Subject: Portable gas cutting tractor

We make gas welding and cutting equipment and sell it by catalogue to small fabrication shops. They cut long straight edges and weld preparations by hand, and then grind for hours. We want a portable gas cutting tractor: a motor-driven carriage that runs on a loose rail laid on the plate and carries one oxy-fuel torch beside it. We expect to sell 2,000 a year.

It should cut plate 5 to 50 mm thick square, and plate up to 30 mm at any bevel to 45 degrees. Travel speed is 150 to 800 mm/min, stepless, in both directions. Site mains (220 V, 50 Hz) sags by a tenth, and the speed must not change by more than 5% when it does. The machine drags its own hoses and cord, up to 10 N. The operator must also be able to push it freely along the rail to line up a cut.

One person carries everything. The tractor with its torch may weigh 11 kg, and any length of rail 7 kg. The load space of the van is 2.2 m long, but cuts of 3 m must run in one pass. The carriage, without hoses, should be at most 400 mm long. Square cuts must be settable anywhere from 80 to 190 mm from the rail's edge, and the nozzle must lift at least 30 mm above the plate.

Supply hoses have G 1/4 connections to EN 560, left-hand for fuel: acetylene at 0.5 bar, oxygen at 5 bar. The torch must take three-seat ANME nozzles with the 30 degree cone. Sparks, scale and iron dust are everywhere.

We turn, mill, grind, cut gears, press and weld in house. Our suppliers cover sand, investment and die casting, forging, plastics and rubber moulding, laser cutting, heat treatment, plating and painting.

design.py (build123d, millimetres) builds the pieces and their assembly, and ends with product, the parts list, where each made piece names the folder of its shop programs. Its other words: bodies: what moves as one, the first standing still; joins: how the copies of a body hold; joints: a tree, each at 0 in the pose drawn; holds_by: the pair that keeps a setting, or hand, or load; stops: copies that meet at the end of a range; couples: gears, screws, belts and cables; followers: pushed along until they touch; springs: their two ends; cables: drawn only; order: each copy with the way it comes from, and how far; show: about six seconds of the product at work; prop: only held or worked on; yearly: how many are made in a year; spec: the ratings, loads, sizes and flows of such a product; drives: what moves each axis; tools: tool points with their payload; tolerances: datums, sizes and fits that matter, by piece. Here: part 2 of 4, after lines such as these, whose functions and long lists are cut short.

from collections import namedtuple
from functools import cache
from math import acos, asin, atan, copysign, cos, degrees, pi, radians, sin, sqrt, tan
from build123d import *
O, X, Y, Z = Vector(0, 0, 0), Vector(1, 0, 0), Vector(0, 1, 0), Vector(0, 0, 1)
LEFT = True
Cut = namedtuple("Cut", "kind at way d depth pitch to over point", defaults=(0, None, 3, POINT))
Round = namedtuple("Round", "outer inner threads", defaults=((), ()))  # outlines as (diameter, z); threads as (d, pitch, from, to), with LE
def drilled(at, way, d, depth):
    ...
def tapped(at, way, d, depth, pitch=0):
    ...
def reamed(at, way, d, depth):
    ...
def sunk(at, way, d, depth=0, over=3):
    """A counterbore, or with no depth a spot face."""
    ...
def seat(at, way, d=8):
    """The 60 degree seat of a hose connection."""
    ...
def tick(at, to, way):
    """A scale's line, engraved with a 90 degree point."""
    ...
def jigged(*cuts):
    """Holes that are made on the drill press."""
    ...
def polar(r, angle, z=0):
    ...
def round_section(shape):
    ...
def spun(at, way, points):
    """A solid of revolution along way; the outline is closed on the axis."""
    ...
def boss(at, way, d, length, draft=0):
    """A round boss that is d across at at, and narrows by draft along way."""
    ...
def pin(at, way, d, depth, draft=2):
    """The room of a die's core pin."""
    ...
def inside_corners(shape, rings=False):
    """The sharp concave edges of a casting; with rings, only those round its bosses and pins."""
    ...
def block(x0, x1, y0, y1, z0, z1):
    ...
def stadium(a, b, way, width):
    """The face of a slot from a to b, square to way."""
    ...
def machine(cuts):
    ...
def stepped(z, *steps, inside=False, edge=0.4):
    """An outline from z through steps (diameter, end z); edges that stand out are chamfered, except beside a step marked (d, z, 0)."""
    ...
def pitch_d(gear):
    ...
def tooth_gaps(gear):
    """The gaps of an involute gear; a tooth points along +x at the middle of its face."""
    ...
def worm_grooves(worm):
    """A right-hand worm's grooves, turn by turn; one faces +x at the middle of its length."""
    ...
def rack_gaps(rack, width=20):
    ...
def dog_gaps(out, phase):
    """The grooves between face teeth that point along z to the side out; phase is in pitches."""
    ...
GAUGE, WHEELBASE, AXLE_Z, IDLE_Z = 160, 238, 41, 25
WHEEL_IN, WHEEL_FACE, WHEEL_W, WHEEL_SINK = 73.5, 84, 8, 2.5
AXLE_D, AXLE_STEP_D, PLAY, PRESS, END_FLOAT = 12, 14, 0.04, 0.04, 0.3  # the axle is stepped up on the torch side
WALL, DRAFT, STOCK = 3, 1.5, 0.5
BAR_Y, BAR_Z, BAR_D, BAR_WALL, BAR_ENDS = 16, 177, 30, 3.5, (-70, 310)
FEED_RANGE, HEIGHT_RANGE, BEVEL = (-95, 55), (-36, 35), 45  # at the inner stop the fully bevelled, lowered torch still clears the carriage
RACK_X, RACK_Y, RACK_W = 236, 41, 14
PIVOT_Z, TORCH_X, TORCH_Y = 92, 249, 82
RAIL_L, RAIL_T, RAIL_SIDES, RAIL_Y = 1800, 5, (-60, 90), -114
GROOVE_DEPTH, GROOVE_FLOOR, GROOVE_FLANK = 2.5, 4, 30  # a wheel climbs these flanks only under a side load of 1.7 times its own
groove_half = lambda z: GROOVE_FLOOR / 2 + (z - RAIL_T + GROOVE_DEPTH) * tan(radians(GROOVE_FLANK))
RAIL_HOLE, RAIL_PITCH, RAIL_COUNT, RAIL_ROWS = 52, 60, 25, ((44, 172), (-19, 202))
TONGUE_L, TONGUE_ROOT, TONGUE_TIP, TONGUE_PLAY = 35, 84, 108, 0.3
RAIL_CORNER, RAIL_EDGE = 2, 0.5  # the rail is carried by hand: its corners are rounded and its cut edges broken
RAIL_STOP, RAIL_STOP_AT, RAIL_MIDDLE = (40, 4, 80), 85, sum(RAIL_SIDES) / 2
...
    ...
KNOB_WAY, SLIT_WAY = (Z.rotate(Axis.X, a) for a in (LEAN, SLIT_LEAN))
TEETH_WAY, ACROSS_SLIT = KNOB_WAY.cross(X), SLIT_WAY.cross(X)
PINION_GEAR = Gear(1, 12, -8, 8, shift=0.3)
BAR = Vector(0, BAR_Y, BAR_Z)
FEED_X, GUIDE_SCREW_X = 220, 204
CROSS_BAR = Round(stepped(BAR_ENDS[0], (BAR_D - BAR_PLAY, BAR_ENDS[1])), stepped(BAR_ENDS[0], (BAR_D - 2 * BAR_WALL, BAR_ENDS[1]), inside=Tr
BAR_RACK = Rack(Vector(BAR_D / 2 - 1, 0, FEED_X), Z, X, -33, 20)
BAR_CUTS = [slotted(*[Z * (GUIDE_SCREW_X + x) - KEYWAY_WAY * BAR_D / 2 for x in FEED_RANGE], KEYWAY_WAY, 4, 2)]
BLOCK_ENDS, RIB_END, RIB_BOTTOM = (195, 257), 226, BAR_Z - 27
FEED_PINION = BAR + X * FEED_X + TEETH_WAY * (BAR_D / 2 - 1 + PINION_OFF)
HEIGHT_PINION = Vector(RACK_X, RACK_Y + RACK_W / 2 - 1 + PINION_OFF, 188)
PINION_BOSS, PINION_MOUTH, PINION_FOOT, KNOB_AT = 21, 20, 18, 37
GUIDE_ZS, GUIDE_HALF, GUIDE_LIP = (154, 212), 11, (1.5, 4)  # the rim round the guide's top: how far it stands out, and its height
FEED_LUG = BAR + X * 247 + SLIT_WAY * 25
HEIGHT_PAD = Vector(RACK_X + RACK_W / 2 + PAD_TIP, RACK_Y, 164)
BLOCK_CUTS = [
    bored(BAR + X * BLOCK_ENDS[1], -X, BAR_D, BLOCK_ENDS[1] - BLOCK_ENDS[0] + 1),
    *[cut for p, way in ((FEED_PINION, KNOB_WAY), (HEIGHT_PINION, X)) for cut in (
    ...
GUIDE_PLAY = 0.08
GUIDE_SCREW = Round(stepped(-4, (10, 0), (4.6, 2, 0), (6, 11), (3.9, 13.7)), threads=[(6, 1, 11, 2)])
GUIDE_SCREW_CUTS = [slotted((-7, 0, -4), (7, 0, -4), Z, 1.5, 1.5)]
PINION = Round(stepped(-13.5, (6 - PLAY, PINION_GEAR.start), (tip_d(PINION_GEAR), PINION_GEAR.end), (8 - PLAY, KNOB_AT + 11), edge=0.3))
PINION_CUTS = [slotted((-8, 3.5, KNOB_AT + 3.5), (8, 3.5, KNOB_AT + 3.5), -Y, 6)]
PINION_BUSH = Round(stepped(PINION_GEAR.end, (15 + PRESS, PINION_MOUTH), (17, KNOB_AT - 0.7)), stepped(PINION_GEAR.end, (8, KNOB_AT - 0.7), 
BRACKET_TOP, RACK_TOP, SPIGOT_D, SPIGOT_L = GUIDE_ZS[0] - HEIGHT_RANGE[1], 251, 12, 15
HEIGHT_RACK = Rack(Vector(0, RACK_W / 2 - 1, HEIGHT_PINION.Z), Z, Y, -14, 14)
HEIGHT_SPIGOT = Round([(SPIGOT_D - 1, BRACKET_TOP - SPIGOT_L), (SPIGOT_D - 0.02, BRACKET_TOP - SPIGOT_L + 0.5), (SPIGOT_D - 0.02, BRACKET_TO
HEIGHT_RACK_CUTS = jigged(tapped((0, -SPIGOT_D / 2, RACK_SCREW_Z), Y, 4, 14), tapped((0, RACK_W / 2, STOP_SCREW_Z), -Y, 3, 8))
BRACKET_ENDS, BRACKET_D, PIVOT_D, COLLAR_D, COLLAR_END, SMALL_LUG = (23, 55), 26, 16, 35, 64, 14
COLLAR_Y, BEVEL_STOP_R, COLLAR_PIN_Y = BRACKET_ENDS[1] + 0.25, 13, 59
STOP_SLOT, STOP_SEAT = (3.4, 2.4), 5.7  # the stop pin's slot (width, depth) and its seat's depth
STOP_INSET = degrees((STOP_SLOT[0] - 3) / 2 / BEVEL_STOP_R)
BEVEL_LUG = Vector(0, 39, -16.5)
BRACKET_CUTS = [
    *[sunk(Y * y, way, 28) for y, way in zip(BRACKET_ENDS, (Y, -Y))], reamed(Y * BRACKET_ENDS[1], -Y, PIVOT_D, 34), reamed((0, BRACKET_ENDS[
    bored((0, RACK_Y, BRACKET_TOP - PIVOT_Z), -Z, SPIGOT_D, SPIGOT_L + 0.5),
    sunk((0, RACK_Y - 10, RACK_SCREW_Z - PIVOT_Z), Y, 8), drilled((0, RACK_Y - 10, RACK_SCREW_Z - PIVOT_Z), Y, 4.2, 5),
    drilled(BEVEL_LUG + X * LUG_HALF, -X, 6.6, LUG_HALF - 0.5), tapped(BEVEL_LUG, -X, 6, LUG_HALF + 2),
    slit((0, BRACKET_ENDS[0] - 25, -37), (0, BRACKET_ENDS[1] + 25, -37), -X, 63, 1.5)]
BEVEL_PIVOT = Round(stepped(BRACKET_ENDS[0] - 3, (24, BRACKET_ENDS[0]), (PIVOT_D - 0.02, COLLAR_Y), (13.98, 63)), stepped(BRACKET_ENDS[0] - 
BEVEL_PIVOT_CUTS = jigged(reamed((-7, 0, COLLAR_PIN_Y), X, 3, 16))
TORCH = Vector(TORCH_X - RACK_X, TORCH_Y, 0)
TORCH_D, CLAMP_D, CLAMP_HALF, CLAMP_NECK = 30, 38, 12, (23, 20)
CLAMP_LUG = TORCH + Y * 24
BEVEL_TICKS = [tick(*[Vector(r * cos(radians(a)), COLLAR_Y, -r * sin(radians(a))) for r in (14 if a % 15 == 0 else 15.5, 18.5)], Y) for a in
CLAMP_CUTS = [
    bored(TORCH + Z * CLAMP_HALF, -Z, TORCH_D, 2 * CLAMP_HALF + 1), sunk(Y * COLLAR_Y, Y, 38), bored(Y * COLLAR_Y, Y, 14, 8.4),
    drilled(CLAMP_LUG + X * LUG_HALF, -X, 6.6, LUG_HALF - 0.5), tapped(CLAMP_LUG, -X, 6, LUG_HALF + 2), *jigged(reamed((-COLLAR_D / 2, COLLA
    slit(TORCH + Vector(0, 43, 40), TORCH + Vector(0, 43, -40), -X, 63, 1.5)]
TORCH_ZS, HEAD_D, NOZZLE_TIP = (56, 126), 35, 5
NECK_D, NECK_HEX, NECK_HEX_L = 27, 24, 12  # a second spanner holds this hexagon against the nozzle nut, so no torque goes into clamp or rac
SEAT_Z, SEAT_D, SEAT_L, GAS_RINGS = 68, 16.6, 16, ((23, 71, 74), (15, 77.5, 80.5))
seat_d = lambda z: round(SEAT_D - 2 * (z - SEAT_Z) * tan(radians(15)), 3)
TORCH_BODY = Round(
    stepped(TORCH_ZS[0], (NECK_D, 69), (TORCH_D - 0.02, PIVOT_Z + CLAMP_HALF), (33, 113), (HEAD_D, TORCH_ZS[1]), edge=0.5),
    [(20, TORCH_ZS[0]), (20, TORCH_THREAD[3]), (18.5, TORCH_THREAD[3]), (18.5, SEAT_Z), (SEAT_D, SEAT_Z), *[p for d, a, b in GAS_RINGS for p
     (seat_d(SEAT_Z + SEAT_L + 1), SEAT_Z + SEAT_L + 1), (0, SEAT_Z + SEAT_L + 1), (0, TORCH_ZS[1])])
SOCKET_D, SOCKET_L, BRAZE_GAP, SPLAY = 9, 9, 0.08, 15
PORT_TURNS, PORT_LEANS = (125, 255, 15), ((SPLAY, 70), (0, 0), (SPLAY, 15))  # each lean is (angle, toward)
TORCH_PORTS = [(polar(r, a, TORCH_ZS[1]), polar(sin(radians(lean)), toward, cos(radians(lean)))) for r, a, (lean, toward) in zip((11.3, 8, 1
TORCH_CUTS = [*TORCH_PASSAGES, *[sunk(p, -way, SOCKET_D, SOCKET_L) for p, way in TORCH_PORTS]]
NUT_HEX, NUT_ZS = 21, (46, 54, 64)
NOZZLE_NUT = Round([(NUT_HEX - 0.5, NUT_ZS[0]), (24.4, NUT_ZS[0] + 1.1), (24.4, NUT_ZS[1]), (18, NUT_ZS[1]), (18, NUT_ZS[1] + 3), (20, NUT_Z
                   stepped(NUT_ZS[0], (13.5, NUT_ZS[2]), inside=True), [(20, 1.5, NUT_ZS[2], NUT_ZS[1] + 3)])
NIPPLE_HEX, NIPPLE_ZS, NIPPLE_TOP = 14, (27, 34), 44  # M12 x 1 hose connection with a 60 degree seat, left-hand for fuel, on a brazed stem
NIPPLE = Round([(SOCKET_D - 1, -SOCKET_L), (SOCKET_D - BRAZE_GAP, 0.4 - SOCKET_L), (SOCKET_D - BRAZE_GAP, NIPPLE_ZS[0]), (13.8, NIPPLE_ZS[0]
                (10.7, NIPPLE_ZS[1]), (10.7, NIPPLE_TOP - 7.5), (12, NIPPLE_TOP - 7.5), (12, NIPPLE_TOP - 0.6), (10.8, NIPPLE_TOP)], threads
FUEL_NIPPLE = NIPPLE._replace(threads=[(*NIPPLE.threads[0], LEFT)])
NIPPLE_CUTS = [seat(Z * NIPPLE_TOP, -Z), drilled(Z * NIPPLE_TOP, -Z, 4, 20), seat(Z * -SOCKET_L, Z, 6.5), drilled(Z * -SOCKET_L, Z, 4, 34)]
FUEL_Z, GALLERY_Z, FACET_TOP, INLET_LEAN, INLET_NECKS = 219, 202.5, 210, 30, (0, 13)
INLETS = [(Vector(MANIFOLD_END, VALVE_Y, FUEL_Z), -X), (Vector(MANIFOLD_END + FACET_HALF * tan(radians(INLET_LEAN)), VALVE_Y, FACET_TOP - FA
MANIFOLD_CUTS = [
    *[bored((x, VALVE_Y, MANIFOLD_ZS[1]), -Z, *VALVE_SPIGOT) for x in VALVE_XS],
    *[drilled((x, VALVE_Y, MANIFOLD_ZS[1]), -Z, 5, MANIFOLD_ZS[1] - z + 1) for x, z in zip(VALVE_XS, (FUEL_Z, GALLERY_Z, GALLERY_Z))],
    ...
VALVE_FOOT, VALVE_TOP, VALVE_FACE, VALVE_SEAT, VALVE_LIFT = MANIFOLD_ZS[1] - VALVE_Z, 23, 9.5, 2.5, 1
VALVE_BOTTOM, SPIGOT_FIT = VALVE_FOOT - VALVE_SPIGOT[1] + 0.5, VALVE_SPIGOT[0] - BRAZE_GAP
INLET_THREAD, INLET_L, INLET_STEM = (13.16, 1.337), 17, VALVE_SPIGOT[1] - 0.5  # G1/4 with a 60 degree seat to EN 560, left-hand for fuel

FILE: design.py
def inlet(neck, *left):
    """Outline and holes of a hose inlet: spigot, neck, a hexagon to hold against, relief and thread."""
    top, (d, pitch) = neck + INLET_L, INLET_THREAD
    outline = [(SPIGOT_FIT - 0.8, -INLET_STEM), (SPIGOT_FIT, 0.4 - INLET_STEM), (SPIGOT_FIT, 0), (13.6, 0), (13.6, neck), (16.4, neck + 0.8), (16.4, neck + 5.2), (13.6, neck + 6),
               (11.2, neck + 6), (11.2, neck + 9), (d, neck + 9), (d, top - 0.9), (11.3, top)]
    outline = [p for k, p in enumerate(outline) if p != outline[k - 1]]
    return Round(outline, threads=[(d, pitch, top, neck + 9, *left)]), [seat(Z * top, -Z), drilled(Z * top, -Z, 4, INLET_L), seat(Z * -INLET_STEM, Z), drilled(Z * -INLET_STEM, Z, 4, INLET_STEM + neck + 1)]


FUEL_INLET, OXYGEN_INLET = inlet(INLET_NECKS[0], LEFT), inlet(INLET_NECKS[1])
VALVE_BODY = Round(
    [(SPIGOT_FIT - 0.8, VALVE_BOTTOM), (SPIGOT_FIT, VALVE_BOTTOM + 0.4), (SPIGOT_FIT, VALVE_FOOT), (16, VALVE_FOOT), (16, -11), (24, -6), (24, 6), (15, 11), (15, 13.5),
     (10.7, 13.5), (10.7, 15.5), (12, 15.5), (12, VALVE_TOP - 0.6), (10.8, VALVE_TOP)], threads=[(12, 1, VALVE_TOP, 15.5)])
FUEL_VALVE_BODY = VALVE_BODY._replace(threads=[(*VALVE_BODY.threads[0], LEFT)])
VALVE_CUTS = [
    drilled(Z * VALVE_BOTTOM, Z, 3, 1 - VALVE_BOTTOM), seat(Z * VALVE_TOP, -Z), drilled(Z * VALVE_TOP, -Z, 3, VALVE_TOP - 4),
    sunk(X * VALVE_FACE, -X, 16, over=4), sunk(X * VALVE_FACE, -X, 11.25, VALVE_FACE - VALVE_SEAT), Cut("thread", X * VALVE_FACE, -X, 12, 5.85, 0.75),
    drilled(X * VALVE_SEAT, -X, 2.5, VALVE_SEAT), *jigged(drilled((9, 0, 0), Vector(-cos(radians(33)), 0, sin(radians(33))), 2.5, 10.5))]
BONNET_HEX, BONNET_END = 14, 22.5
BONNET = Round([(10.6, 4.1), (12, 4.9), (12, 8.5), (11, 8.5), (11, VALVE_FACE), (15.5, VALVE_FACE), (15.5, 15), (10.7, 15), (10.7, 16.8), (12, 16.8), (12, BONNET_END - 0.6), (10.8, BONNET_END)],
               threads=[(12, 0.75, 4.9, 8.5), (12, 1, BONNET_END, 16.8)])
BONNET_CUTS = [reamed(Z * 4.1, Z, 5, 20), tapped(Z * 4.1, Z, 7, 12.4, 1), sunk(Z * 4.1, Z, 8.5, 3.9)]
# The gland nut squeezes a PTFE packing on the stem with some 7 MPa: it seals, and holds the knob with about 60 N mm
GLAND_HEX, GLAND_ZS, PACKING_D, PACKING_L, STEM_D = 17, (17.3, 27), 11, 3, 4.9
GLAND = Round([(GLAND_HEX, GLAND_ZS[0]), (19.8, GLAND_ZS[0] + 0.8), (19.8, GLAND_ZS[1] - 0.8), (GLAND_HEX, GLAND_ZS[1])])
GLAND_CUTS = [sunk(Z * GLAND_ZS[0], Z, PACKING_D, BONNET_END + PACKING_L - GLAND_ZS[0]), Cut("thread", Z * GLAND_ZS[0], Z, 12, BONNET_END + 1.5 - GLAND_ZS[0], 1), drilled(Z * GLAND_ZS[0], Z, 5.1, 11)]
NEEDLE = VALVE_SEAT + VALVE_LIFT  # where the needle has the seat's diameter
STEM_SHOULDER, STEM_KNURL = 29.5, 4.02
STEM = Round([(1, NEEDLE - 1.3), (4.5, NEEDLE + 1.73), (4.5, 5.5), (8, 5.5), (8, 7), (5.7, 7), (5.7, 9), (7, 9), (7, 13), (STEM_D, 14),
              (STEM_D, STEM_SHOULDER), (STEM_KNURL, STEM_SHOULDER), (STEM_KNURL, 38), (3.4, 38.5)], threads=[(7, 1, 14, 9)])

# Knobs: diameter, flutes, hub height, whole height, hub diameter, bore, and the diameter of a dish in the face
Knob = namedtuple("Knob", "d flutes neck height hub bore dish", defaults=(0,))
FEED_KNOB, HEIGHT_KNOB, SPEED_DIAL, VALVE_KNOB = Knob(51, 10, 10, 22, 16, 8), Knob(35, 10, 7, 21, 16, 8, 22), Knob(60, 0, 7, 16.3, 16, 8), Knob(22, 8, 1, 15, 9, 4)
KNOB_CUTS = [reamed(O, Z, 8, 11.5), *jigged(tapped((0, 8, 3.5), -Y, 4, 6))]
VALVE_KNOB_CUTS = [reamed(O, Z, 4, 9.5)]
DIAL_TURN = STROKE / (pi * pitch_d(DIAL_GEAR) / 360)
DIAL_TICKS = [tick(*[polar(r, DIAL_TURN * (k / 5 - 1) - 90, SPEED_DIAL.height) for r in (19 if k % 5 == 0 else 22, 26)], -Z) for k in range(11)]
LEVER_L = 22
LEVER_CUTS = [reamed(Z * LEVER_Z[0], Z, 8, 16), *jigged(tapped((0, -7.5, 129.5), Y, 4, 5.5))]


# ---------------------------------------------------------------- rail and carriage
def rail_outline():
    left, right = RAIL_SIDES
    middle, p = (left + right) / 2, TONGUE_PLAY
    tongue = [(middle + s * w / 2, y) for s, w, y in ((-1, TONGUE_ROOT, 0), (-1, TONGUE_TIP, -TONGUE_L), (1, TONGUE_TIP, -TONGUE_L), (1, TONGUE_ROOT, 0))]
    notch = [(x + (p if x > middle else -p), RAIL_L - p + (y - p if y else 0)) for x, y in tongue[::-1]]
    return [(left, 0), *tongue, (right, 0), (right, RAIL_L - p), *notch, (left, RAIL_L - p)]


RAIL_HOLES = [(x, y + k * RAIL_PITCH) for x, y in RAIL_ROWS for k in range(RAIL_COUNT)]


def make_rail():
    with BuildPart() as rail:
        with BuildSketch() as blank:
            Polygon(*rail_outline(), align=None)
            fillet(blank.vertices(), RAIL_CORNER)
            with Locations(*RAIL_HOLES):
                Circle(RAIL_HOLE / 2, mode=Mode.SUBTRACT)
        extrude(amount=RAIL_T)
        chamfer(rail.faces().filter_by(Plane.XY).edges(), RAIL_EDGE)
        with BuildSketch(Plane.XZ):
            floor, top = RAIL_T - GROOVE_DEPTH, RAIL_T + 1
            Polygon(*[(GAUGE / 2 + s * groove_half(z), z) for s, z in ((-1, floor), (1, floor), (1, top), (-1, top))], align=None)
        extrude(amount=-RAIL_L, mode=Mode.SUBTRACT)
        machine(RAIL_CUTS)
    return rail.part


def make_rail_stop():
    """The face that meets the carriage is on y = 0, and the foot points away from it."""
    leg, thick, length = RAIL_STOP
    with BuildPart() as stop:
        add([block(-length / 2, length / 2, -leg, 0, 0, thick), block(-length / 2, length / 2, -thick, 0, 0, leg)])
        fillet(inside_corners(stop.part), 6)
        chamfer(stop.faces().filter_by(Plane.YZ).edges(), RAIL_EDGE)
        machine(RAIL_STOP_CUTS)
    return stop.part


def plan(xs, ys, corner, z, inset=0):
    """A rounded rectangle at height z."""
    face = Face.make_rect(xs[1] - xs[0] - 2 * inset, ys[1] - ys[0] - 2 * inset, Plane((sum(xs) / 2, sum(ys) / 2, z)))
    return face.fillet_2d(corner, face.vertices())


@cache
def tub(wall):
    """The lower case's outside, or with a wall its inside."""
    lean = (CASE_TOP - CASE_CREASE) * tan(radians(DRAFT))
    rows = ((CASE_TOP, wall, 10), (CASE_CREASE + wall / 4, wall + lean, 10), (CASE_BOTTOM + wall, wall * 0.6 + lean + CASE_CHAMFER, 8))
    with BuildPart() as piece:
        loft([plan((-CASE_HALF, CASE_HALF), CASE_ENDS, corner - wall, z, inset) for z, inset, corner in rows], ruled=True)
        fillet(piece.edges().group_by(Axis.Z)[0], 4.5 - wall)
    return piece.part


def pad(at, way, width, reach, up, length):
    """A drafted pad round a level hole at at: it runs from the wall along way by reach, and widens over length along up."""
    side, slope = way.cross(Z), tan(radians(DRAFT))
    rim = lambda p, w: Wire([Edge.make_three_point_arc(p - side * w, p - up * w, p + side * w),
                             *Wire.make_polygon([p + side * w, p + side * (w + slope * length) + up * length, p - side * (w + slope * length) + up * length, p - side * w], close=False).edges()])
    face = Plane(at + way * reach, z_dir=way - up * slope)
    return Solid.extrude(Face(rim(at, width / 2)), way * (reach + 3)).split(face, keep=Keep.BOTTOM)


CASE_BOSSES = ((BOX_SCREWS, BOX_FOOT + STOCK, 11, 3.7), (ROD_PADS, ROD_SEAT + STOCK, ROD_PAD, 2.9), (ELECTRIC_PADS, ELECTRIC_Z, 9, 2.9),  # top, diameter, core pin
               ([DIAL], DIAL_FOOT + STOCK, 13, 7.2))


def idle_cores():
    return [spun((s * (CASE_HALF + 40), WHEELBASE, IDLE_Z), X * -s, [(6.2, 0), (6.2, 40), (5.4, 50.5)]) for s in (1, -1)]


def wheel_wells():
    height = AXLE_Z + WELL_R - CASE_TOP + 1
    with BuildPart() as wells:
        extrude(plan((-CASE_HALF, CASE_HALF), CASE_ENDS, 10, CASE_TOP), height, taper=BODY_DRAFT)
        extrude(plan((-CASE_HALF, CASE_HALF), CASE_ENDS, 10 - WALL, CASE_TOP, WALL), height, taper=-DRAFT, mode=Mode.SUBTRACT)
        add(boss((-CASE_HALF - 1, 0, AXLE_Z), X, 2 * WELL_R, 2 * CASE_HALF + 2), mode=Mode.INTERSECT)
    return wells.part


@cache
def case_casting():
    with BuildPart() as room:
        add(tub(WALL))
        for s in (1, -1):
            add(pad(Vector(s * CASE_HALF, 0, AXLE_Z), X * -s, BUSH_D + 7, 7, -Z, 32), mode=Mode.SUBTRACT)
            add(pad(Vector(s * CASE_HALF, WHEELBASE, IDLE_Z), X * -s, 15, 12, -Z, 16), mode=Mode.SUBTRACT)
        for p in CASE_SCREWS:  # the feet of the hollow posts, with their webs to the wall
            add(boss(p + Z * (CASE_TOP + 1), -Z, 15.7, CASE_TOP, -0.8), mode=Mode.SUBTRACT)
            extrude(Face.make_rect(16, 13, Plane((p.X + copysign(8, p.X), p.Y, CASE_TOP - 2))), CASE_TOP, dir=-Z, taper=-1, mode=Mode.SUBTRACT)
        for spots, top, d, _ in CASE_BOSSES:
            add([boss((p.X, p.Y, top), -Z, d, top - CASE_BOTTOM, -DRAFT) for p in spots], mode=Mode.SUBTRACT)
    with BuildPart() as case:
        add(tub(0))
        for s in (1, -1):
            add(pad(Vector(s * (CASE_HALF - 12), WHEELBASE, IDLE_Z), X * s, 18, 11.2, Z, CASE_TOP - IDLE_Z))
        add(room.part, mode=Mode.SUBTRACT)
        add([boss(p + Z * (CASE_SEAT + STOCK), -Z, 14, CASE_SEAT + STOCK - CASE_TOP, -1) for p in CASE_SCREWS])
        add([boss(p + Z * CASE_SCREW_Z, -Z, CASE_POST_BORE, 90, -1) for p in CASE_SCREWS], mode=Mode.SUBTRACT)
        add([pin(p + Z * (CASE_SEAT + STOCK), -Z, 4.6, 7) for p in CASE_SCREWS], mode=Mode.SUBTRACT)
        add([pin((p.X, p.Y, top), -Z, core, top - CASE_FLOOR + 1, 1.5) for spots, top, _, core in CASE_BOSSES for p in spots], mode=Mode.SUBTRACT)
        fillet([e for e in inside_corners(case.part, rings=True) if abs(e.arc_center.Z - CASE_TOP) > 1], 1)
        add(idle_cores(), mode=Mode.SUBTRACT)
        add(wheel_wells())
    return case.part


def make_lower_case():
    return finished(case_casting(), CASE_CUTS)


@cache
def shell(wall):
    """The body's box with its hump, or with a wall the room in them."""
    with BuildPart() as hump:
        extrude(plan((-HUMP_HALF, HUMP_HALF), HUMP_ENDS, 14 - wall, DECK - 8, wall), 60, taper=3)
        split(bisect_by=Plane(Vector(0, HUMP_ENDS[0], HUMP_TOP) - SWITCH_WAY * wall, z_dir=SWITCH_WAY), keep=Keep.BOTTOM)
        fillet(hump.faces().sort_by(Axis.Z)[-1].edges(), HUMP_EDGE - wall)
    with BuildPart() as box:
        extrude(plan((-BODY_HALF, BODY_HALF), BODY_ENDS, 14 - wall, BODY_SKIRT, wall), DECK - wall - BODY_SKIRT, taper=BODY_DRAFT)
        fillet(box.edges().group_by(Axis.Z)[-1], BODY_EDGE - wall)
        add(hump.part)
        fillet([e for w in box.faces().filter_by(Plane.XY).sort_by(Axis.Z)[-1].inner_wires() for e in w.edges()], 2 + wall)
    return box.part


def between_cheeks(wall):
    """All that lies between the grip's cheeks, from the skirt's level up."""
    foot = GRIP_HALF + (GRIP_UNDER[0][1] - BODY_SKIRT) * tan(radians(SHUT_OFF))
    return Solid.extrude_taper(plan((-foot, foot), (-110, -20), 8, BODY_SKIRT, wall), Z * 105, SHUT_OFF)


@cache
def grip(wall):
    """The grip, carried down to the skirt's level, or with a wall its finger room."""
    with BuildPart() as ledge:
        with BuildSketch(Plane.YZ) as side:
            nose = GRIP_TOP[0]
            top = [(y + wall * (k < 2), z - wall * (0.4, 0.8, 1, 1, 1, 1)[k]) for k, (y, z) in enumerate(GRIP_TOP)]
            Polygon((nose[0] + wall - (nose[1] - BODY_SKIRT) * tan(radians(DRAFT)), BODY_SKIRT), *top, (top[-1][0], BODY_SKIRT), align=None)
            fillet(side.vertices().filter_by_position(Axis.Y, 90, DECK).sort_by(Axis.X)[:4], 5 - wall * 0.6)
        extrude(amount=GRIP_HALF + 5, both=True)
        add(between_cheeks(wall), mode=Mode.INTERSECT)
        if not wall:
            cheeks = ledge.faces().sort_by(Axis.X)
            fillet([e for face in (cheeks[0], cheeks[-1]) for e in face.edges() if e.center().Z > BODY_SKIRT + 1 and e.center().Y < GRIP_TOP[-1][0] - 1], GRIP_EDGE)
    return ledge.part


LUG_UNDERSIDE = Plane((BODY_HALF, 0, LUG_ZS[0]), z_dir=Vector(-sin(radians(3)), 0, cos(radians(3))))


def side_lug(y):
    with BuildPart() as lug:
        extrude(plan((BODY_HALF - 5, LUG_FACE + 0.1), (y - LUG_W / 2, y + LUG_W / 2), 2, LUG_ZS[1]), LUG_ZS[1] - LUG_ZS[0] + 2, dir=-Z, taper=-BODY_DRAFT)
        split(bisect_by=LUG_UNDERSIDE, keep=Keep.TOP)
    return lug.part


def wheel_guard():
    return Solid.extrude_taper(plan((BODY_HALF - 5, GUARD_FACE), (GUARD_Y - GUARD_W / 2, GUARD_Y + GUARD_W / 2), 1.5, BODY_SKIRT), Z * (GUARD_TOP - BODY_SKIRT), DRAFT)


def post_pad():
    return Solid.extrude_taper(plan((POST.X - 20, POST.X + 20), (POST.Y - 32, POST.Y + 32), 14, DECK - 1), Z * (POST_SEAT - DECK + 1), 5)


def dial_index():
    """The raised mark that the speed dial is read against"""
    a, b = (DIAL - SLIDE.y_dir * r + Z * (DIAL_BOSS[1] - 0.5) for r in (32, 37))
    return Solid.extrude_taper(stadium(a, b, Z, 2.6), Z * 2.5, 10)


def dial_boss():
    return boss(DIAL + Z * DIAL_BOSS[1], -Z, 18, 4.5, -5)


def wheel_arches(beyond=70):
    """The room under the wheel arches and the raised rim at both ends, carried out beyond the walls."""
    front, rear, flank = BODY_ENDS[0] - beyond, BODY_ENDS[1] + beyond, Y * AXLE_Z + polar(FRONT_ARCH, SHUT_OFF)
    with BuildPart() as arches:
        with BuildSketch(Plane.YZ):
            with Locations((0, AXLE_Z)):
                Circle(FRONT_ARCH)
            with Locations((WHEELBASE, IDLE_Z)):
                Circle(REAR_ARCH)
            Polygon((front, 0), (flank.X + flank.Y * tan(radians(SHUT_OFF)), 0), (flank.X, flank.Y), (0, FRONT_RIM), (front, FRONT_RIM), align=None)
            Polygon((WHEELBASE, 0), (rear, 0), (rear, IDLE_Z + REAR_ARCH), (WHEELBASE, IDLE_Z + REAR_ARCH), align=None)
        extrude(amount=BODY_HALF + beyond, both=True)
    return arches.part


BODY_BOSSES = ((CASE_SCREWS, CASE_SEAT - STOCK, DECK, 10.5, 3.7), (POST_SCREWS, POST_SCREW_Z - STOCK, DECK + 1, 16, 8),  # bottom, top, diameter, core pin
               ([DIAL], DIAL_BOSS[0] - STOCK, DIAL_BOSS[1], 13, 7.2), ([EARTH, *HARNESS_PADS], WIRING_Z, DECK, 8.5, 2.9), ([DECK_SCREW], DECK - 9, DECK, 10, 3.7))


@cache
def body_casting():
    with BuildPart() as ledge:
        add(grip(0))
        add(grip(WALL), mode=Mode.SUBTRACT)
        with BuildSketch(Plane.YZ):
            Polygon(*GRIP_UNDER, (GRIP_UNDER[-1][0], 0), (GRIP_UNDER[0][0], 0), align=None)
        extrude(amount=BODY_HALF, both=True, mode=Mode.SUBTRACT)
    with BuildPart() as room:
        add(shell(WALL))
        for spots, bottom, top, d, _ in BODY_BOSSES:
            add([boss((p.X, p.Y, bottom), Z, d, top - bottom, -DRAFT) for p in spots], mode=Mode.SUBTRACT)
    with BuildPart() as body:
        add([shell(0), ledge.part, post_pad(), dial_boss(), dial_index(), *[side_lug(y) for y in LUG_YS], wheel_guard()])
        add(grip(0).split(Plane((0, BODY_ENDS[0] + 0.5, FRONT_RIM), z_dir=Vector(0, cos(radians(1)), sin(radians(1))))))  # under the grip the wall leans out to leave the die
        add(room.part, mode=Mode.SUBTRACT)
        add([pin((p.X, p.Y, bottom), Z, core, top - bottom - 3.5, 1.5) for spots, bottom, top, _, core in BODY_BOSSES for p in spots], mode=Mode.SUBTRACT)
        fillet(inside_corners(body.part, rings=True), 1)
        add(wheel_arches(), mode=Mode.SUBTRACT)
    return body.part


def make_body():
    with BuildPart() as body:
        add(body_casting())
        machine(BODY_CUTS)
    return body.part


def box_outline(z):
    """The gear housing's joint face with its four ears."""
    with BuildSketch(Plane.XY.offset(z)) as outline:
        add(plan(BOX_XS, BOX_YS, BOX_CORNER, 0))
        add([stadium(p, p - way * 9, Z, COLUMN_D) for p, (_, way) in zip(BOX_SCREWS, BOX_CORNERS)])
    return outline.sketch.face()


@cache
def housing_casting():
    top = BOX_TOP + STOCK
    with BuildPart() as room:
        extrude(plan(BOX_XS, BOX_YS, BOX_CORNER - WALL, top, WALL), top - BOX_BOTTOM - WALL, dir=-Z, taper=1)
        fillet(room.edges().group_by(Axis.Z)[0], 1)
        add(boss((0, SLOW_Y, LOW_BEARING + BEARING_W), -Z, 22, 9, -3), mode=Mode.SUBTRACT)
    with BuildPart() as housing:
        extrude(plan(BOX_XS, BOX_YS, BOX_CORNER, top), top - BOX_BOTTOM, dir=-Z, taper=1)
        fillet(housing.edges().group_by(Axis.Z)[0], 3)
        for p, (_, way) in zip(BOX_SCREWS, BOX_CORNERS):
            extrude(stadium(p + Z * top, p - way * 9 + Z * top, Z, COLUMN_D - 1.5), top - BOX_FOOT + STOCK, dir=-Z, taper=0.8)
        for x, way, (_, d) in zip(SEAL_FACES, (-X, X), SEALS):
            add(pad(Vector(x, 0, AXLE_Z) - way * SEAL_W, way, d + 5, SEAL_W + 0.4, Z, top - AXLE_Z))
        add(pad(Vector(FAST_X, CAP_FACE - 5, FAST_Z), Y, 36, 5.8, Z, top - FAST_Z))
        add(pad(Vector(FAST_X, BOX_YS[0] + 2, FAST_Z), -Y, 22, 6, Z, top - FAST_Z))
        add(room.part, mode=Mode.SUBTRACT)
        add([pin(p + Z * z, way, 4.9, 26.5, 1) for p in BOX_SCREWS for z, way in ((top, -Z), (BOX_FOOT - STOCK, Z))], mode=Mode.SUBTRACT)
        add(pin((0, SLOW_Y, LOW_BEARING + BEARING_W), -Z, BEARING_D - 1, BEARING_W - STOCK, 3), mode=Mode.SUBTRACT)
        fillet(inside_corners(housing.part, rings=True), 1)
    return housing.part


def make_gear_housing():
    with BuildPart() as housing:
        add(housing_casting())
        split(bisect_by=Plane.XY.offset(BOX_TOP), keep=Keep.BOTTOM)
        machine(BOX_CUTS)
    return housing.part


@cache
def lid_casting():
    with BuildPart() as lid:
        extrude(box_outline(LID_Z - STOCK), WALL + STOCK, taper=3)
        add([boss(p + Z * (LID_Z + 1), Z, COLUMN_D - 2, LID_EAR - LID_Z - 1, 5) for p in BOX_SCREWS])
        add([boss((0, SLOW_Y, LID_Z + 1), Z, 24, 7.5, 5), boss(SHIFTER + Z * (LID_Z + 1), Z, 14.5, LID_BOSS - LID_Z - 1, 3)])
        for angle in (-STOP_LEAD, CLUTCH_TURN + STOP_LEAD):  # the clutch's stops
            add(boss(SHIFTER + polar(STOP_R, angle, STOP_Z + 2), -Z, 4.9, STOP_Z + 1 - LID_Z, -DRAFT))
        fillet(inside_corners(lid.part), 0.7)
        add([pin(p + Z * (LID_Z - STOCK), Z, d, depth, 3) for p, d, depth in (
            *[(p, 4.8, 6) for p in BOX_SCREWS], (Y * SLOW_Y, BEARING_D - 1, BEARING_W), (SHIFTER, 7.2, LID_BOSS - LID_Z - 1))], mode=Mode.SUBTRACT)
    return lid.part


def make_gear_lid():
    with BuildPart() as lid:
        add(lid_casting())
        split(bisect_by=Plane.XY.offset(LID_Z), keep=Keep.TOP)
        machine(LID_CUTS)
    return lid.part


def make_gasket():
    with BuildPart() as gasket:
        with BuildSketch():
            add(box_outline(0))
            add(plan(BOX_XS, BOX_YS, BOX_CORNER - 3.5, 0, 3.5), mode=Mode.SUBTRACT)
            with Locations(*BOX_SCREWS):
                Circle(GASKET_HOLE / 2, mode=Mode.SUBTRACT)
        extrude(amount=GASKET_T)
    return gasket.part


def turned(shape, cuts=(), gaps=(), flats=0):
    """A turned piece with its teeth and its drilled and milled features; with flats it comes from hexagon bar."""
    with BuildPart() as piece:
        revolve(round_section(shape), Axis.Z)
        if flats:
            with BuildSketch(Plane.XY.offset(shape.outer[0][1])):
                RegularPolygon(flats / 2, 6, major_radius=False)
            extrude(amount=shape.outer[-1][1] - shape.outer[0][1], mode=Mode.INTERSECT)
        for gap in gaps:
            add(gap, mode=Mode.SUBTRACT, clean=False)
        machine(cuts)
    return piece.part


def make_bearing_cap():
    return turned(BEARING_CAP, CAP_CUTS)


def make_axle():
    return turned(AXLE, AXLE_CUTS)


def make_axle_worm_wheel():
    return turned(AXLE_WHEEL, gaps=[tooth_gaps(AXLE_GEAR), dog_gaps(-1, 0)])


def make_dog_sleeve():
    return turned(DOG_SLEEVE, DOG_SLEEVE_CUTS, [dog_gaps(1, 0.5)])


def make_slow_worm():
    return turned(SLOW_SHAFT, SLOW_SHAFT_CUTS, worm_grooves(SLOW_WORM))

def make_middle_worm_wheel():
    return turned(MIDDLE_WHEEL, MIDDLE_WHEEL_CUTS, [tooth_gaps(MIDDLE_GEAR)])


def make_fast_worm():
    return turned(FAST_SHAFT, FAST_SHAFT_CUTS, worm_grooves(FAST_WORM))


def make_friction_hub():
    return turned(FRICTION_HUB, FRICTION_HUB_CUTS)


def make_friction_ring():
    return turned(FRICTION_RING)


def make_cone():
    return turned(CONE, CONE_CUTS)


def make_shift_shaft():
    return turned(SHIFT_SHAFT, SHIFT_SHAFT_CUTS)


def make_dial_pinion():
    return turned(DIAL_PINION, DIAL_PINION_CUTS, [tooth_gaps(DIAL_GEAR)])


def make_dial_shaft():
    return turned(DIAL_SHAFT, DIAL_SHAFT_CUTS)


def make_guide_rod():
    return turned(GUIDE_ROD, GUIDE_ROD_CUTS)


def make_pressure_pad():
    return turned(PAD)


def coil(spring):
    return ring(spring["outer"] - 2 * spring["wire"], spring["outer"], spring["fitted_length"])


def make_pad_spring():
    return coil(PAD_SPRING)


def make_brake_spring():
    return coil(BRAKE_SPRING)


def make_clutch_spring():
    return coil(CLUTCH_SPRING)


def make_drive_wheel():
    with BuildPart() as piece:
        revolve(round_section(DRIVE_WHEEL), Axis.Z)
        add(block(0, DRIVE_BORE / 2 + KEY_DEPTH, -KEY_W / 2, KEY_W / 2, SHOULDER_X, WHEEL_FACE), mode=Mode.SUBTRACT)  # keyway
    return piece.part


def make_plain_wheel():
    return turned(PLAIN_WHEEL)


def make_guide_wheel():
    return turned(GUIDE_WHEEL)


def make_tail_wheel():
    return turned(TAIL_WHEEL)


def make_idle_pin():
    return turned(IDLE_PIN, IDLE_PIN_CUTS)


@cache
def cradle_casting():
    half, face = MOTOR_W / 2, Plane(O, z_dir=MOTOR_WAY)
    with BuildPart() as cradle:
        with BuildSketch(Plane.XZ.offset(-14)) as outline:
            Polygon((-half, -half - 1), (ROD_XS[0] - 7, -half - 1), (ROD_XS[0], ROD_LEVEL), (EYE.X + 5, ROD_LEVEL), (half, -half - 1), (half, half + 1), (-half, half + 1), align=None)
            fillet(outline.vertices(), 4)
            Circle(27, mode=Mode.SUBTRACT)
        extrude(amount=34)
        split(bisect_by=face, keep=Keep.BOTTOM)
        split(bisect_by=face.offset(-PLATE_T), keep=Keep.TOP)
        add(boss((ROD_XS[0], ROD_Y - GUIDE_L / 2, ROD_LEVEL), Y, 15, GUIDE_L))
        with BuildSketch(Plane.XZ.offset(8)):  # the plunger's boss, round the second rod
            with Locations((EYE.X, EYE.Z)):
                Circle(7.5)
                Rectangle(15, PLUNGER.Z - EYE.Z, align=(Align.CENTER, Align.MIN))
        extrude(amount=-EYE.Y - 8)
        add(boss(EYE, Y, EYE_D - 1.5, 26), mode=Mode.SUBTRACT)
        add(block(DIAL_MESH.X + 1.9, ROD_XS[0], -8, ROD_Y + GUIDE_L / 2, DIAL_MESH.Z - 6, DIAL_MESH.Z))  # the rack's shelf
    return cradle.part


def make_cradle():
    with BuildPart() as cradle:
        add(cradle_casting())
        machine(CRADLE_CUTS)
    return cradle.part


def make_cradle_rack():
    width, length, height = CRADLE_RACK_SIZE
    with BuildPart() as rack:
        add(block(-1, width - 1, -length / 2, length / 2, 0, height))
        add(rack_gaps(CRADLE_RACK), mode=Mode.SUBTRACT)
        machine(CRADLE_RACK_CUTS)
    return rack.part


@cache
def knob_casting(knob):
    """A hollow head on a hub, parted at the head's lower rim."""
    r = knob.d / 2
    with BuildSketch() as rim:
        Circle(r)
        if knob.flutes:
            with PolarLocations(r * 1.44, knob.flutes, 180 / knob.flutes):
                Circle(r / 2, mode=Mode.SUBTRACT)
    rows = ((knob.neck, 0), (knob.height - 2, (knob.height - 2 - knob.neck) * tan(radians(1))), (knob.height - 0.6, 0.9), (knob.height, 2.2))
    with BuildPart() as piece:
        add(Solid.make_loft([rim.sketch.wire().scale(1 - inset / r, about=(0, 0, 0)).translate(Z * z) for z, inset in rows], ruled=True))
        add(boss(Z * knob.neck, Z, knob.d * 0.94 - 4, knob.height - knob.neck - 2.5, 2), mode=Mode.SUBTRACT)
        add(boss(O, Z, knob.hub, knob.height - 1, -0.8))
        fillet(inside_corners(piece.part), 0.6)
        add(pin(O, Z, knob.bore - 0.8, knob.height - 2.5, 1), mode=Mode.SUBTRACT)
        if knob.dish:
            add(pin(Z * knob.height, -Z, knob.dish, 0.7, 60), mode=Mode.SUBTRACT)
    return piece.part


def finished(casting, cuts):
    with BuildPart() as piece:
        add(casting)
        machine(cuts)
    return piece.part


def make_feed_knob():
    return finished(knob_casting(FEED_KNOB), KNOB_CUTS)


def make_height_knob():
    return finished(knob_casting(HEIGHT_KNOB), KNOB_CUTS)


def make_valve_knob():
    return finished(knob_casting(VALVE_KNOB), VALVE_KNOB_CUTS)


def make_speed_dial():
    return finished(knob_casting(SPEED_DIAL), KNOB_CUTS + DIAL_TICKS)


@cache
def lever_casting():
    hub, paddle, top = LEVER_Z
    with BuildPart() as lever:
        extrude(stadium(Z * paddle, Vector(-LEVER_L, 0, paddle), Z, 18), top - paddle, taper=2)
        fillet(lever.edges().group_by(Axis.Z)[-1], 1.5)
        extrude(stadium(Vector(-11.5, 0, top), Vector(-LEVER_L, 0, top), Z, 12), 2.5, dir=-Z, taper=15, mode=Mode.SUBTRACT)
        add(boss(Z * hub, Z, 15, paddle - hub, -2))
        fillet(inside_corners(lever.part), 0.8)
        add(pin(Z * hub, Z, 7.2, top - hub - 1.2, 1), mode=Mode.SUBTRACT)
    return lever.part


def make_clutch_lever():
    return finished(lever_casting(), LEVER_CUTS)


# ---------------------------------------------------------------- torch holder
def ear(at, to, way, d):
    """A clamp's pair of lugs before slitting: round about its screw at at, and running into the sleeve at to."""
    return Solid.extrude(stadium(at - way * LUG_HALF, to - way * LUG_HALF, way, d), way * 2 * LUG_HALF)


def sleeve_core(ends):
    return boss(BAR + X * (ends[1] + 40), -X, BAR_D - 2, ends[1] - ends[0] + 40)


def post_core():
    return spun(POST + Z * (DECK - 40), Z, [(POST_D - 10, 0), (POST_D - 10, 40), (POST_D - 12, BAR_Z - DECK + 19)])


@cache
def holder_casting():
    width, length, height = FLANGE_SIZE
    with BuildPart() as holder:
        add(spun(BAR, X, stepped(HOLDER_ENDS[0], (SLEEVE_OD, HOLDER_ENDS[1]), edge=1.5)))
        add(boss(POST + Z * (DECK + 2), Z, POST_D, BAR_Z - DECK - 2))
        fillet(inside_corners(holder.part), 2)
        extrude(plan((POST.X - width / 2, POST.X + width / 2), (POST.Y - length / 2, POST.Y + length / 2), 12, POST_SEAT - STOCK), height + STOCK)
        fillet(inside_corners(holder.part), 1.5)
        add([ear(p, p + Y * 16, Z, LUG_D) for p in HOLDER_LUGS])
        fillet(inside_corners(holder.part), 1.5)
        with BuildSketch(Plane.XZ.offset(-BAR_Y)) as wall:  # the distributor's wall
            with Locations((VALVE_XS[1], BAR_Z + 10)):
                Rectangle(38, 31, align=(Align.CENTER, Align.MIN))
            fillet(wall.vertices().group_by(Axis.Y)[-1], 6)
        extrude(amount=BAR_Y - MANIFOLD_SCREWS[0].Y)
        with BuildSketch(Plane.YZ.offset(HOLDER_ENDS[0])):  # the hose pole's arm
            with Locations((POLE_Y, POLE_Z)):
                Circle(POLE_BOSS / 2)
                Rectangle(POLE_Y - BAR_Y, POLE_BOSS, align=(Align.MAX, Align.CENTER))
        extrude(amount=POLE_BOSS)
        add([sleeve_core(HOLDER_ENDS), post_core()], mode=Mode.SUBTRACT)
    return holder.part


def make_bar_holder():
    return finished(holder_casting(), HOLDER_CUTS)


def make_cross_bar():
    return turned(CROSS_BAR, BAR_CUTS, [rack_gaps(BAR_RACK)])


def guide_core():
    return boss((RACK_X, RACK_Y, GUIDE_ZS[0]), Z, RACK_W - 2, 110)


def block_shadows():
    """What lies behind the feed block's pinion boss, guide and rib, seen along the bar."""
    boss_side = Plane(FEED_PINION, x_dir=KNOB_WAY, z_dir=X).location * block(-PINION_FOOT, PINION_MOUTH, -PINION_BOSS / 2, PINION_BOSS / 2, 0, 60)
    guide = block(RACK_X + GUIDE_HALF - 3, FEED_X + 60, BAR_Y + 6, RACK_Y + GUIDE_HALF + 2, GUIDE_ZS[0] - 2, GUIDE_ZS[1] + 2)
    return boss_side + guide + block(FEED_X, FEED_X + 60, BAR_Y - 7, BAR_Y + 7, RIB_BOTTOM, BAR_Z)


@cache
def block_casting():
    with BuildPart() as feed:
        add(spun(BAR, X, stepped(BLOCK_ENDS[0], (SLEEVE_OD - 2, 238), (SLEEVE_OD + 1, BLOCK_ENDS[1]), edge=1)))
        add(block(BLOCK_ENDS[0], RIB_END, BAR_Y - 7, BAR_Y + 7, RIB_BOTTOM, BAR_Z - 14))
        with BuildSketch(Plane.XY.offset(GUIDE_ZS[0])) as guide:
            Polygon((FEED_X, RACK_Y - GUIDE_HALF), (RACK_X + GUIDE_HALF, RACK_Y - GUIDE_HALF), (RACK_X + GUIDE_HALF, RACK_Y + GUIDE_HALF), (FEED_X, RACK_Y + GUIDE_HALF), align=None)
            fillet(guide.vertices().group_by(Axis.X)[-1], 3)
        extrude(amount=GUIDE_ZS[1] - GUIDE_ZS[0])
        with BuildSketch(Plane((FEED_X, RACK_Y, GUIDE_ZS[1]))) as lip:
            Rectangle(RACK_X + GUIDE_HALF + GUIDE_LIP[0] - FEED_X, 2 * (GUIDE_HALF + GUIDE_LIP[0]), align=(Align.MIN, Align.CENTER))
            fillet(lip.vertices().group_by(Axis.X)[-1], 3 + GUIDE_LIP[0])
        extrude(amount=-GUIDE_LIP[1])
        add(block(FEED_X, RACK_X + GUIDE_HALF - 3, BAR_Y + 7, RACK_Y, GUIDE_ZS[0], BAR_Z + 22))
        add(spun(FEED_PINION, KNOB_WAY, stepped(-PINION_FOOT, (PINION_BOSS, PINION_MOUTH), edge=1)))
        add(spun(HEIGHT_PINION, X, stepped(-PINION_FOOT, (PINION_BOSS, PINION_MOUTH), edge=1)))
        add(boss(HEIGHT_PAD, -X, 12, 24))
        add(ear(FEED_LUG, FEED_LUG - SLIT_WAY * 14, ACROSS_SLIT, LUG_D))
        add(boss(BAR + X * FEED_X, X, SLEEVE_OD + 1, 20) & block_shadows())  # fills what the wax die could not leave
        add([sleeve_core(BLOCK_ENDS), guide_core(), boss(HEIGHT_PINION + X * PINION_MOUTH, -X, 13, 9)], mode=Mode.SUBTRACT)
    return feed.part


def make_feed_block():
    with BuildPart() as feed:
        add(block_casting())
        machine(BLOCK_CUTS)
        with BuildSketch(Plane((RACK_X, RACK_Y, GUIDE_ZS[0]))):
            Rectangle(RACK_W + GUIDE_PLAY, RACK_W + GUIDE_PLAY)
        extrude(amount=GUIDE_ZS[1] - GUIDE_ZS[0], mode=Mode.SUBTRACT)
    return feed.part


def make_guide_screw():
    return turned(GUIDE_SCREW, GUIDE_SCREW_CUTS)


def make_pinion():
    return turned(PINION, PINION_CUTS, [tooth_gaps(PINION_GEAR)])


def make_pinion_bush():
    return turned(PINION_BUSH)


def make_height_rack():
    with BuildPart() as rack:
        with BuildSketch(Plane.XY.offset(BRACKET_TOP - SPIGOT_L)):
            RectangleRounded(RACK_W, RACK_W, 1)
        extrude(amount=RACK_TOP - BRACKET_TOP + SPIGOT_L)
        revolve(round_section(HEIGHT_SPIGOT), Axis.Z, mode=Mode.INTERSECT)
        add(rack_gaps(HEIGHT_RACK), mode=Mode.SUBTRACT)
        machine(HEIGHT_RACK_CUTS)
    return rack.part


@cache
def bracket_casting():
    with BuildPart() as bracket:
        add(boss(Y * (BRACKET_ENDS[0] - STOCK), Y, BRACKET_D, BRACKET_ENDS[1] - BRACKET_ENDS[0] + 2 * STOCK))
        add(spun(Y * RACK_Y, Z, stepped(0, (22, BRACKET_TOP - PIVOT_Z), edge=1)))
        fillet(inside_corners(bracket.part), 2)
        add(ear(BEVEL_LUG, BEVEL_LUG + Z * 12, X, SMALL_LUG))
        fillet(inside_corners(bracket.part), 2)
        add(block(-4.5, 4.5, RACK_Y, BRACKET_ENDS[1], 0, BEVEL_STOP_R + 4.5))
        add(block(0, BRACKET_D / 2 + 0.8, BRACKET_ENDS[1] - 6, BRACKET_ENDS[1] - 0.5, -0.6, 0.6))  # index of the bevel scale
    return bracket.part


def make_bevel_bracket():
    return finished(bracket_casting(), BRACKET_CUTS)


def make_bevel_pivot():
    return turned(BEVEL_PIVOT, BEVEL_PIVOT_CUTS)


@cache
def clamp_casting():
    with BuildPart() as clamp:
        add(spun(TORCH, Z, stepped(-CLAMP_HALF, (CLAMP_D, CLAMP_HALF), edge=1)))
        add(ear(CLAMP_LUG, CLAMP_LUG - Y * 12, X, SMALL_LUG))
        fillet(inside_corners(clamp.part), 2)
        add(spun(O, Y, [(COLLAR_D, COLLAR_Y - STOCK), (COLLAR_D, COLLAR_END), (CLAMP_NECK[0], COLLAR_END + 1.2), (CLAMP_NECK[1], TORCH_Y - 4)]))
        add(boss(TORCH - Z * CLAMP_HALF, Z, TORCH_D - 2, 2 * CLAMP_HALF), mode=Mode.SUBTRACT)
    return clamp.part


def make_torch_clamp():
    with BuildPart() as clamp:
        add(clamp_casting())
        machine(CLAMP_CUTS + BEVEL_TICKS)
        with BuildSketch(Plane.XZ.offset(-COLLAR_Y)):  # the stop pin's slot
            SlotArc(Edge.make_circle(BEVEL_STOP_R, start_angle=90 - BEVEL + STOP_INSET, end_angle=90 - STOP_INSET), STOP_SLOT[0])
        extrude(amount=-STOP_SLOT[1], mode=Mode.SUBTRACT)
    return clamp.part


def make_torch_body():
    with BuildPart() as torch:
        revolve(round_section(TORCH_BODY), Axis.Z)
        with BuildSketch(Plane.XY.offset(TORCH_ZS[0])):
            Circle(NECK_D)
            RegularPolygon(NECK_HEX / 2, 6, major_radius=False, mode=Mode.SUBTRACT)
        extrude(amount=NECK_HEX_L, mode=Mode.SUBTRACT)
        machine(TORCH_CUTS)
    return torch.part


def make_nozzle_nut():
    return turned(NOZZLE_NUT, flats=NUT_HEX)


def make_torch_nipple():
    return turned(NIPPLE, NIPPLE_CUTS, flats=NIPPLE_HEX)


def make_fuel_nipple():
    return turned(FUEL_NIPPLE, NIPPLE_CUTS, flats=NIPPLE_HEX)


# ---------------------------------------------------------------- gas distributor
def make_manifold():
    with BuildPart() as manifold:
        with BuildSketch(Plane((VALVE_XS[2], VALVE_Y, MANIFOLD_ZS[0]))):
            Circle(MANIFOLD_T / 2)
            Rectangle(VALVE_XS[2] - MANIFOLD_END, MANIFOLD_T, align=(Align.MAX, Align.CENTER))
        extrude(amount=MANIFOLD_ZS[1] - MANIFOLD_ZS[0])
        machine(MANIFOLD_CUTS)
    return manifold.part


def make_fuel_inlet():
    return turned(*FUEL_INLET, flats=NIPPLE_HEX)


def make_oxygen_inlet():
    return turned(*OXYGEN_INLET, flats=NIPPLE_HEX)


def make_valve_body():
    return turned(VALVE_BODY, VALVE_CUTS)


def make_fuel_valve_body():
    return turned(FUEL_VALVE_BODY, VALVE_CUTS)


def make_gland_nut():
    return turned(GLAND, GLAND_CUTS, flats=GLAND_HEX)


def make_valve_bonnet():
    return turned(BONNET, BONNET_CUTS, flats=BONNET_HEX)


def make_valve_stem():
    return turned(STEM)


def make_hose_pole():
    with BuildPart() as pole:
        with BuildLine() as path:
            FilletPolyline((HOLDER_ENDS[0] + POLE_SEAT - 0.5, 0, POLE_Z), (POLE_X, 0, POLE_Z), (POLE_X, 0, POLE_TOP), (POLE_X - POLE_ARM - POLE_R, 0, POLE_TOP), (POLE_X - POLE_ARM - POLE_R, 0, POLE_TOP + 2 * POLE_R), radius=POLE_R)
        with BuildSketch(Plane.YZ.offset(HOLDER_ENDS[0] + POLE_SEAT - 0.5)):
            with Locations((0, POLE_Z)):
                Circle(POLE_D / 2)
                Circle(POLE_D / 2 - POLE_WALL, mode=Mode.SUBTRACT)
        sweep(path=path.line)
        add(boss((POLE_SCREW.X, 0, POLE_Z), Y, POLE_HOLE, POLE_D), mode=Mode.SUBTRACT)
    return pole.part


# ---------------------------------------------------------------- bought parts
def ring(bore, d, height, z=0):
    return turned(Round([(d, z), (d, z + height)], [(bore, z), (bore, z + height)]))


@cache
def screw(d, length, head="cap"):
    """ISO 4762 cap, ISO 7380 button, ISO 4017 hexagon or ISO 4026 set screw."""
    across, key = {3: (5.5, 2.5), 4: (7, 3), 5: (8.5, 4), 6: (10, 5), 8: (13, 6)}[d]
    top = {"cap": [(across, 0), (across, 0.9 * d), (across - 0.2 * d, d)], "button": [(1.9 * d, 0), (1.9 * d, 0.08 * d), (1.5 * d, 0.38 * d), (0.76 * d, 0.55 * d)], "hex": [(d, 0)], "set": [(d, 0)]}[head]
    with BuildPart() as piece:
        add(spun(O, Z, [(0.76 * d, -length), (d, 0.12 * d - length), (d, 0), *top]))
        with BuildSketch(Plane.XY.offset(top[-1][1])):
            RegularPolygon({"cap": key, "button": 0.6 * d, "hex": across, "set": d / 2}[head] / 2, 6, major_radius=False)
        extrude(amount=2 * d / 3 if head == "hex" else -0.4 * d, mode=Mode.ADD if head == "hex" else Mode.SUBTRACT)
    return piece.part


def make_wing_screw():
    with BuildPart() as piece:
        add(spun(O, Z, [(4.8, -18), (6, -17.4), (6, 0), (13, 0), (12, 9), (10, 13), (6, 14)]))
        with BuildSketch(Plane.XZ):
            with Locations((-13, 17), (13, 17)):
                Circle(7)
            Polygon((-5, 3), (5, 3), (16, 11), (8, 16), (0, 12), (-8, 16), (-16, 11), align=None)
        extrude(amount=1.5, both=True)
    return piece.part


def nut(d, flats, height):
    return turned(Round([(flats * 1.2, 0), (flats * 1.2, height)], [(d, 0), (d, height)]), flats=flats)


def dowel(d, length):
    return turned(Round(stepped(0, (d, length), edge=d / 10)))


def spring_pin(length):
    return turned(Round(stepped(0, (3, length), edge=0.2), [(1.8, 0), (1.8, length)]))


def make_key():
    with BuildPart() as key:
        extrude(stadium(O, X * (KEY_L - KEY_W), Z, KEY_W), KEY_W)
    return key.part


def make_clip():
    with BuildPart() as clip:
        with BuildSketch():
            Circle(9.25)
            Circle(CLIP_D / 2, mode=Mode.SUBTRACT)
            Polygon((0, 3.2), (-10, 4.4), (-10, -4.4), (0, -3.2), align=None, mode=Mode.SUBTRACT)
        extrude(amount=1.1)
    return clip.part


def make_motor():
    """Flange face on z = 0, body along +z."""
    with BuildPart() as motor:
        with BuildSketch():
            RectangleRounded(MOTOR_W, MOTOR_W, 5)
            with PolarLocations(MOTOR_PCD / 2, 4, 45):
                Circle(2.75, mode=Mode.SUBTRACT)
        extrude(amount=MOTOR_FLANGE)
        add(spun(O, Z, [(MOTOR_PILOT, -2), (MOTOR_PILOT, 1), (69, 1), (69, MOTOR_L - 4), (61, MOTOR_L)]))
        add(spun(O, Z, [(8.1, -3), (8.1, 14), (35, 14), (35, 52), (8.1, 52), (8.1, 63)]), mode=Mode.SUBTRACT)
    return motor.part


def make_rotor():
    with BuildPart() as rotor:
        add(spun(O, Z, [(7.2, -30), (7.99, -29.6), (7.99, 14.1), (34.5, 14.1), (34.5, 51.9), (7.99, 51.9), (7.99, 62)]))
        add(block(-4, 4, 3.5, 5, -31, -6), mode=Mode.SUBTRACT)
    return rotor.part


def bush_flat(bush, z0, z1):
    """What the flat takes off a panel part's bush, on its +x side."""
    return block(bush.across - bush.d / 2, bush.d, -bush.d, bush.d, z0, z1)


def make_socket():
    d = SOCKET_BUSH.d
    with BuildPart() as socket:
        revolve(round_section(Round([(11, -16), (11, -10), (d, -10), (d, 0), (20, 0), (20, 2), (d, 2), (d, 8)], [(0, -16), (0, 2), (13, 2), (13, 8)])), Axis.Z)
        add(bush_flat(SOCKET_BUSH, -10, 0), mode=Mode.SUBTRACT)
    return socket.part


def make_fuse_holder():
    with BuildPart() as holder:
        add(spun(O, Z, [(9.6, -28), (9.6, -10), (PANEL_BUSH.d, -10), (PANEL_BUSH.d, 0), (16, 0), (16, 3), (13, 3), (12, 11)]))
        add(bush_flat(PANEL_BUSH, -10, 0), mode=Mode.SUBTRACT)
    return holder.part

def make_switch():
    with BuildPart() as switch:
        add(block(-11, 11, -7, 7, 6 - SWITCH_DEPTH, -WALL - 4))
        add(spun(O, Z, [(16, -WALL - 4), (16, -WALL), (PANEL_BUSH.d, -WALL), (PANEL_BUSH.d, 5), (5, 5), (5, 7)]))
        add(bush_flat(PANEL_BUSH, -WALL, 5), mode=Mode.SUBTRACT)
        with Locations((0, 0, 11)):
            Sphere(4.9)
        add([block(x - 0.4, x + 0.4, -2, 2, -SWITCH_DEPTH, 7 - SWITCH_DEPTH) for x in (-8, 0, 8)])
    return switch.part


def tabbed(length, width, height):
    """A block that is screwed down through a tab at its origin."""
    with BuildPart() as piece:
        add([block(-width / 2, width / 2, 6, 6 + length, 0, height), block(-4.5, 4.5, -4.5, 7, 0, 2)])
        machine([drilled(Z * 2, -Z, 4.3, 3)])
    return piece.part


CLIP_EYE, CORD_GRIP = Vector(-8.5, 0, 3.6), Vector(4, 22, 29)


def make_connector():
    """A terminal header with the harness's plug latched on it; the plug's cord grip points along +y."""
    with BuildPart() as connector:
        add([tabbed(30, 18, 14), block(-8.5, 8.5, 7, 17, 14, 34), block(-3, 3, 5, 7, 11, 26), boss(CORD_GRIP, -Y, 8, 6)])
    return connector.part


def axle_bush(bore):
    return turned(Round([(BUSH_D - 0.8, -BUSH_L), (BUSH_D + PRESS, 0.4 - BUSH_L), (BUSH_D + PRESS, 0), (22, 0), (22, BUSH_FLANGE)], [(bore, -BUSH_L), (bore, BUSH_FLANGE)]))


def lip_seal(shaft, d):
    return ring(shaft - 0.5, d + 0.2, SEAL_W)


def make_cable_clip():
    with BuildPart() as clip:
        add([block(CLIP_EYE.X, 4.5, -4.5, 4.5, 0, 2), boss(CLIP_EYE - Y * 4.5, Y, 7, 9)])
        machine([drilled(Z * 2, -Z, 4.3, 3), drilled(CLIP_EYE - Y * 4.5, Y, 5, 10)])
    return clip.part


TAIL_Z, TAIL_R, TAIL_BEND = 8, 10, 45
TAIL_AXIS = Axis((-TAIL_R, 0, TAIL_Z), -Y)  # an angled hose end bends about this line


def hose_end(thread, flats, ferrule, left=False, bend=0):
    """Swivel nut, nose and crimped ferrule; the seat's mouth is at z = 0. A left-hand nut is notched at its corners."""
    notch = [(flats * 1.16, -2), (flats + 0.2, -1), (flats * 1.16, 0)] if left else []
    with BuildPart() as piece:
        add(turned(Round([(flats, -7), (flats * 1.16, -6.3), *notch, (flats * 1.16, 4.3), (flats, 5)], [(thread, -7), (thread, 1), (4, 1), (4, 5)]), flats=flats))
        add(turned(Round([(5.1, -2.5), (8, 0), (8, 4), (10, 4), (10, TAIL_Z)], [(4, -2.5), (4, TAIL_Z)])))
        if bend:
            revolve(piece.faces().sort_by(Axis.Z)[-1], TAIL_AXIS, bend)
        crimp = [(13, TAIL_Z), (13, 11), (12, 12), (13, 13), (13, ferrule - 4), (12, ferrule - 3), (13, ferrule - 2), (13, ferrule)]
        add(turned(Round(crimp, [(4, TAIL_Z), (4, ferrule)])).rotate(TAIL_AXIS, bend))
    return piece.part


def make_nozzle():
    top = SEAT_Z + SEAT_L
    with BuildPart() as nozzle:
        add(turned(Round([(8.5, NOZZLE_TIP), (13, 24), (13, NUT_ZS[2]), (17.5, NUT_ZS[2]), (17.5, SEAT_Z - 1), (seat_d(SEAT_Z - 1), SEAT_Z - 1), (seat_d(top), top)],
                         [(1.6, NOZZLE_TIP), (1.6, 16), (3, 18), (3, top)])))
        for a in range(0, 360, 90):  # heating flames: each bore takes oxygen from the upper ring and fuel from the lower
            add(boss(polar(2.7, a, NOZZLE_TIP - 1), Z, 1.2, 76), mode=Mode.SUBTRACT)
            add([boss(polar(2.7, a, (z0 + z1) / 2), polar(1, a), 1.1, 6) for _, z0, z1 in GAS_RINGS], mode=Mode.SUBTRACT)
    return nozzle.part


def make_spark_lighter():
    """The spring's coil on the origin, the cup toward -x."""
    coil_r, wire_r, length = 14.5, 1.25, 125
    with BuildPart() as lighter:
        add([Solid.make_torus(coil_r, wire_r + 0.2, Plane.XY.offset(z)) for z in (wire_r, 3 * wire_r)])
        for s, z in ((-1, wire_r), (1, 3 * wire_r)):
            leg = Vector(9 - length, s * (8 - coil_r), 0)
            add(boss((0, s * coil_r, z), leg.normalized(), 2 * wire_r, leg.length))
        add(boss(X * -length, Z, 26, 10))
        add(boss((-length, 0, 1.5), Z, 23, 9), mode=Mode.SUBTRACT)
    return lighter.part


def on(at, way, x=None):
    """The place of a piece whose z axis lies along way."""
    return Plane(Vector(at), x_dir=x, z_dir=way).location


AXLE_AT, IDLE_AT = Vector(0, 0, AXLE_Z), Vector(0, WHEELBASE, IDLE_Z)
SLOW_AT, FAST_AT = Vector(0, SLOW_Y, 0), Vector(FAST_X, 0, FAST_Z)
SLIDE_WAY = SLIDE.y_dir
VALVES = [(Vector(x, VALVE_Y, VALVE_Z), polar(1, a)) for x, a in zip(VALVE_XS, VALVE_TURNS)]
PORTS = [(Vector(TORCH_X, TORCH_Y, 0) + p, way) for p, way in TORCH_PORTS]
UNIONS = [(p + Z * VALVE_TOP, Z) for p, _ in VALVES], [(p + way * NIPPLE_TOP, way) for p, way in PORTS]  # on the valves and on the torch; fuel comes first
FERRULE, INLET_FERRULE = 24, 20
# The cutting oxygen's nipple leans outward, and an angled hose end turns its hose back over the torch
ANGLED_END = on(*UNIONS[1][2], polar(cos(radians(SPLAY)), PORT_TURNS[2], -sin(radians(SPLAY))))
INLET_SEATS = [(p + way * (neck + INLET_L), way) for (p, way), neck in zip(INLETS, INLET_NECKS)]
EARTHS = [(ELECTRIC_PADS[3] + Z * ELECTRIC_Z, Z), (EARTH, -Z)]
LIGHTER, LIGHTER_WAY = Vector(125, 31, DECK), polar(1, -25)
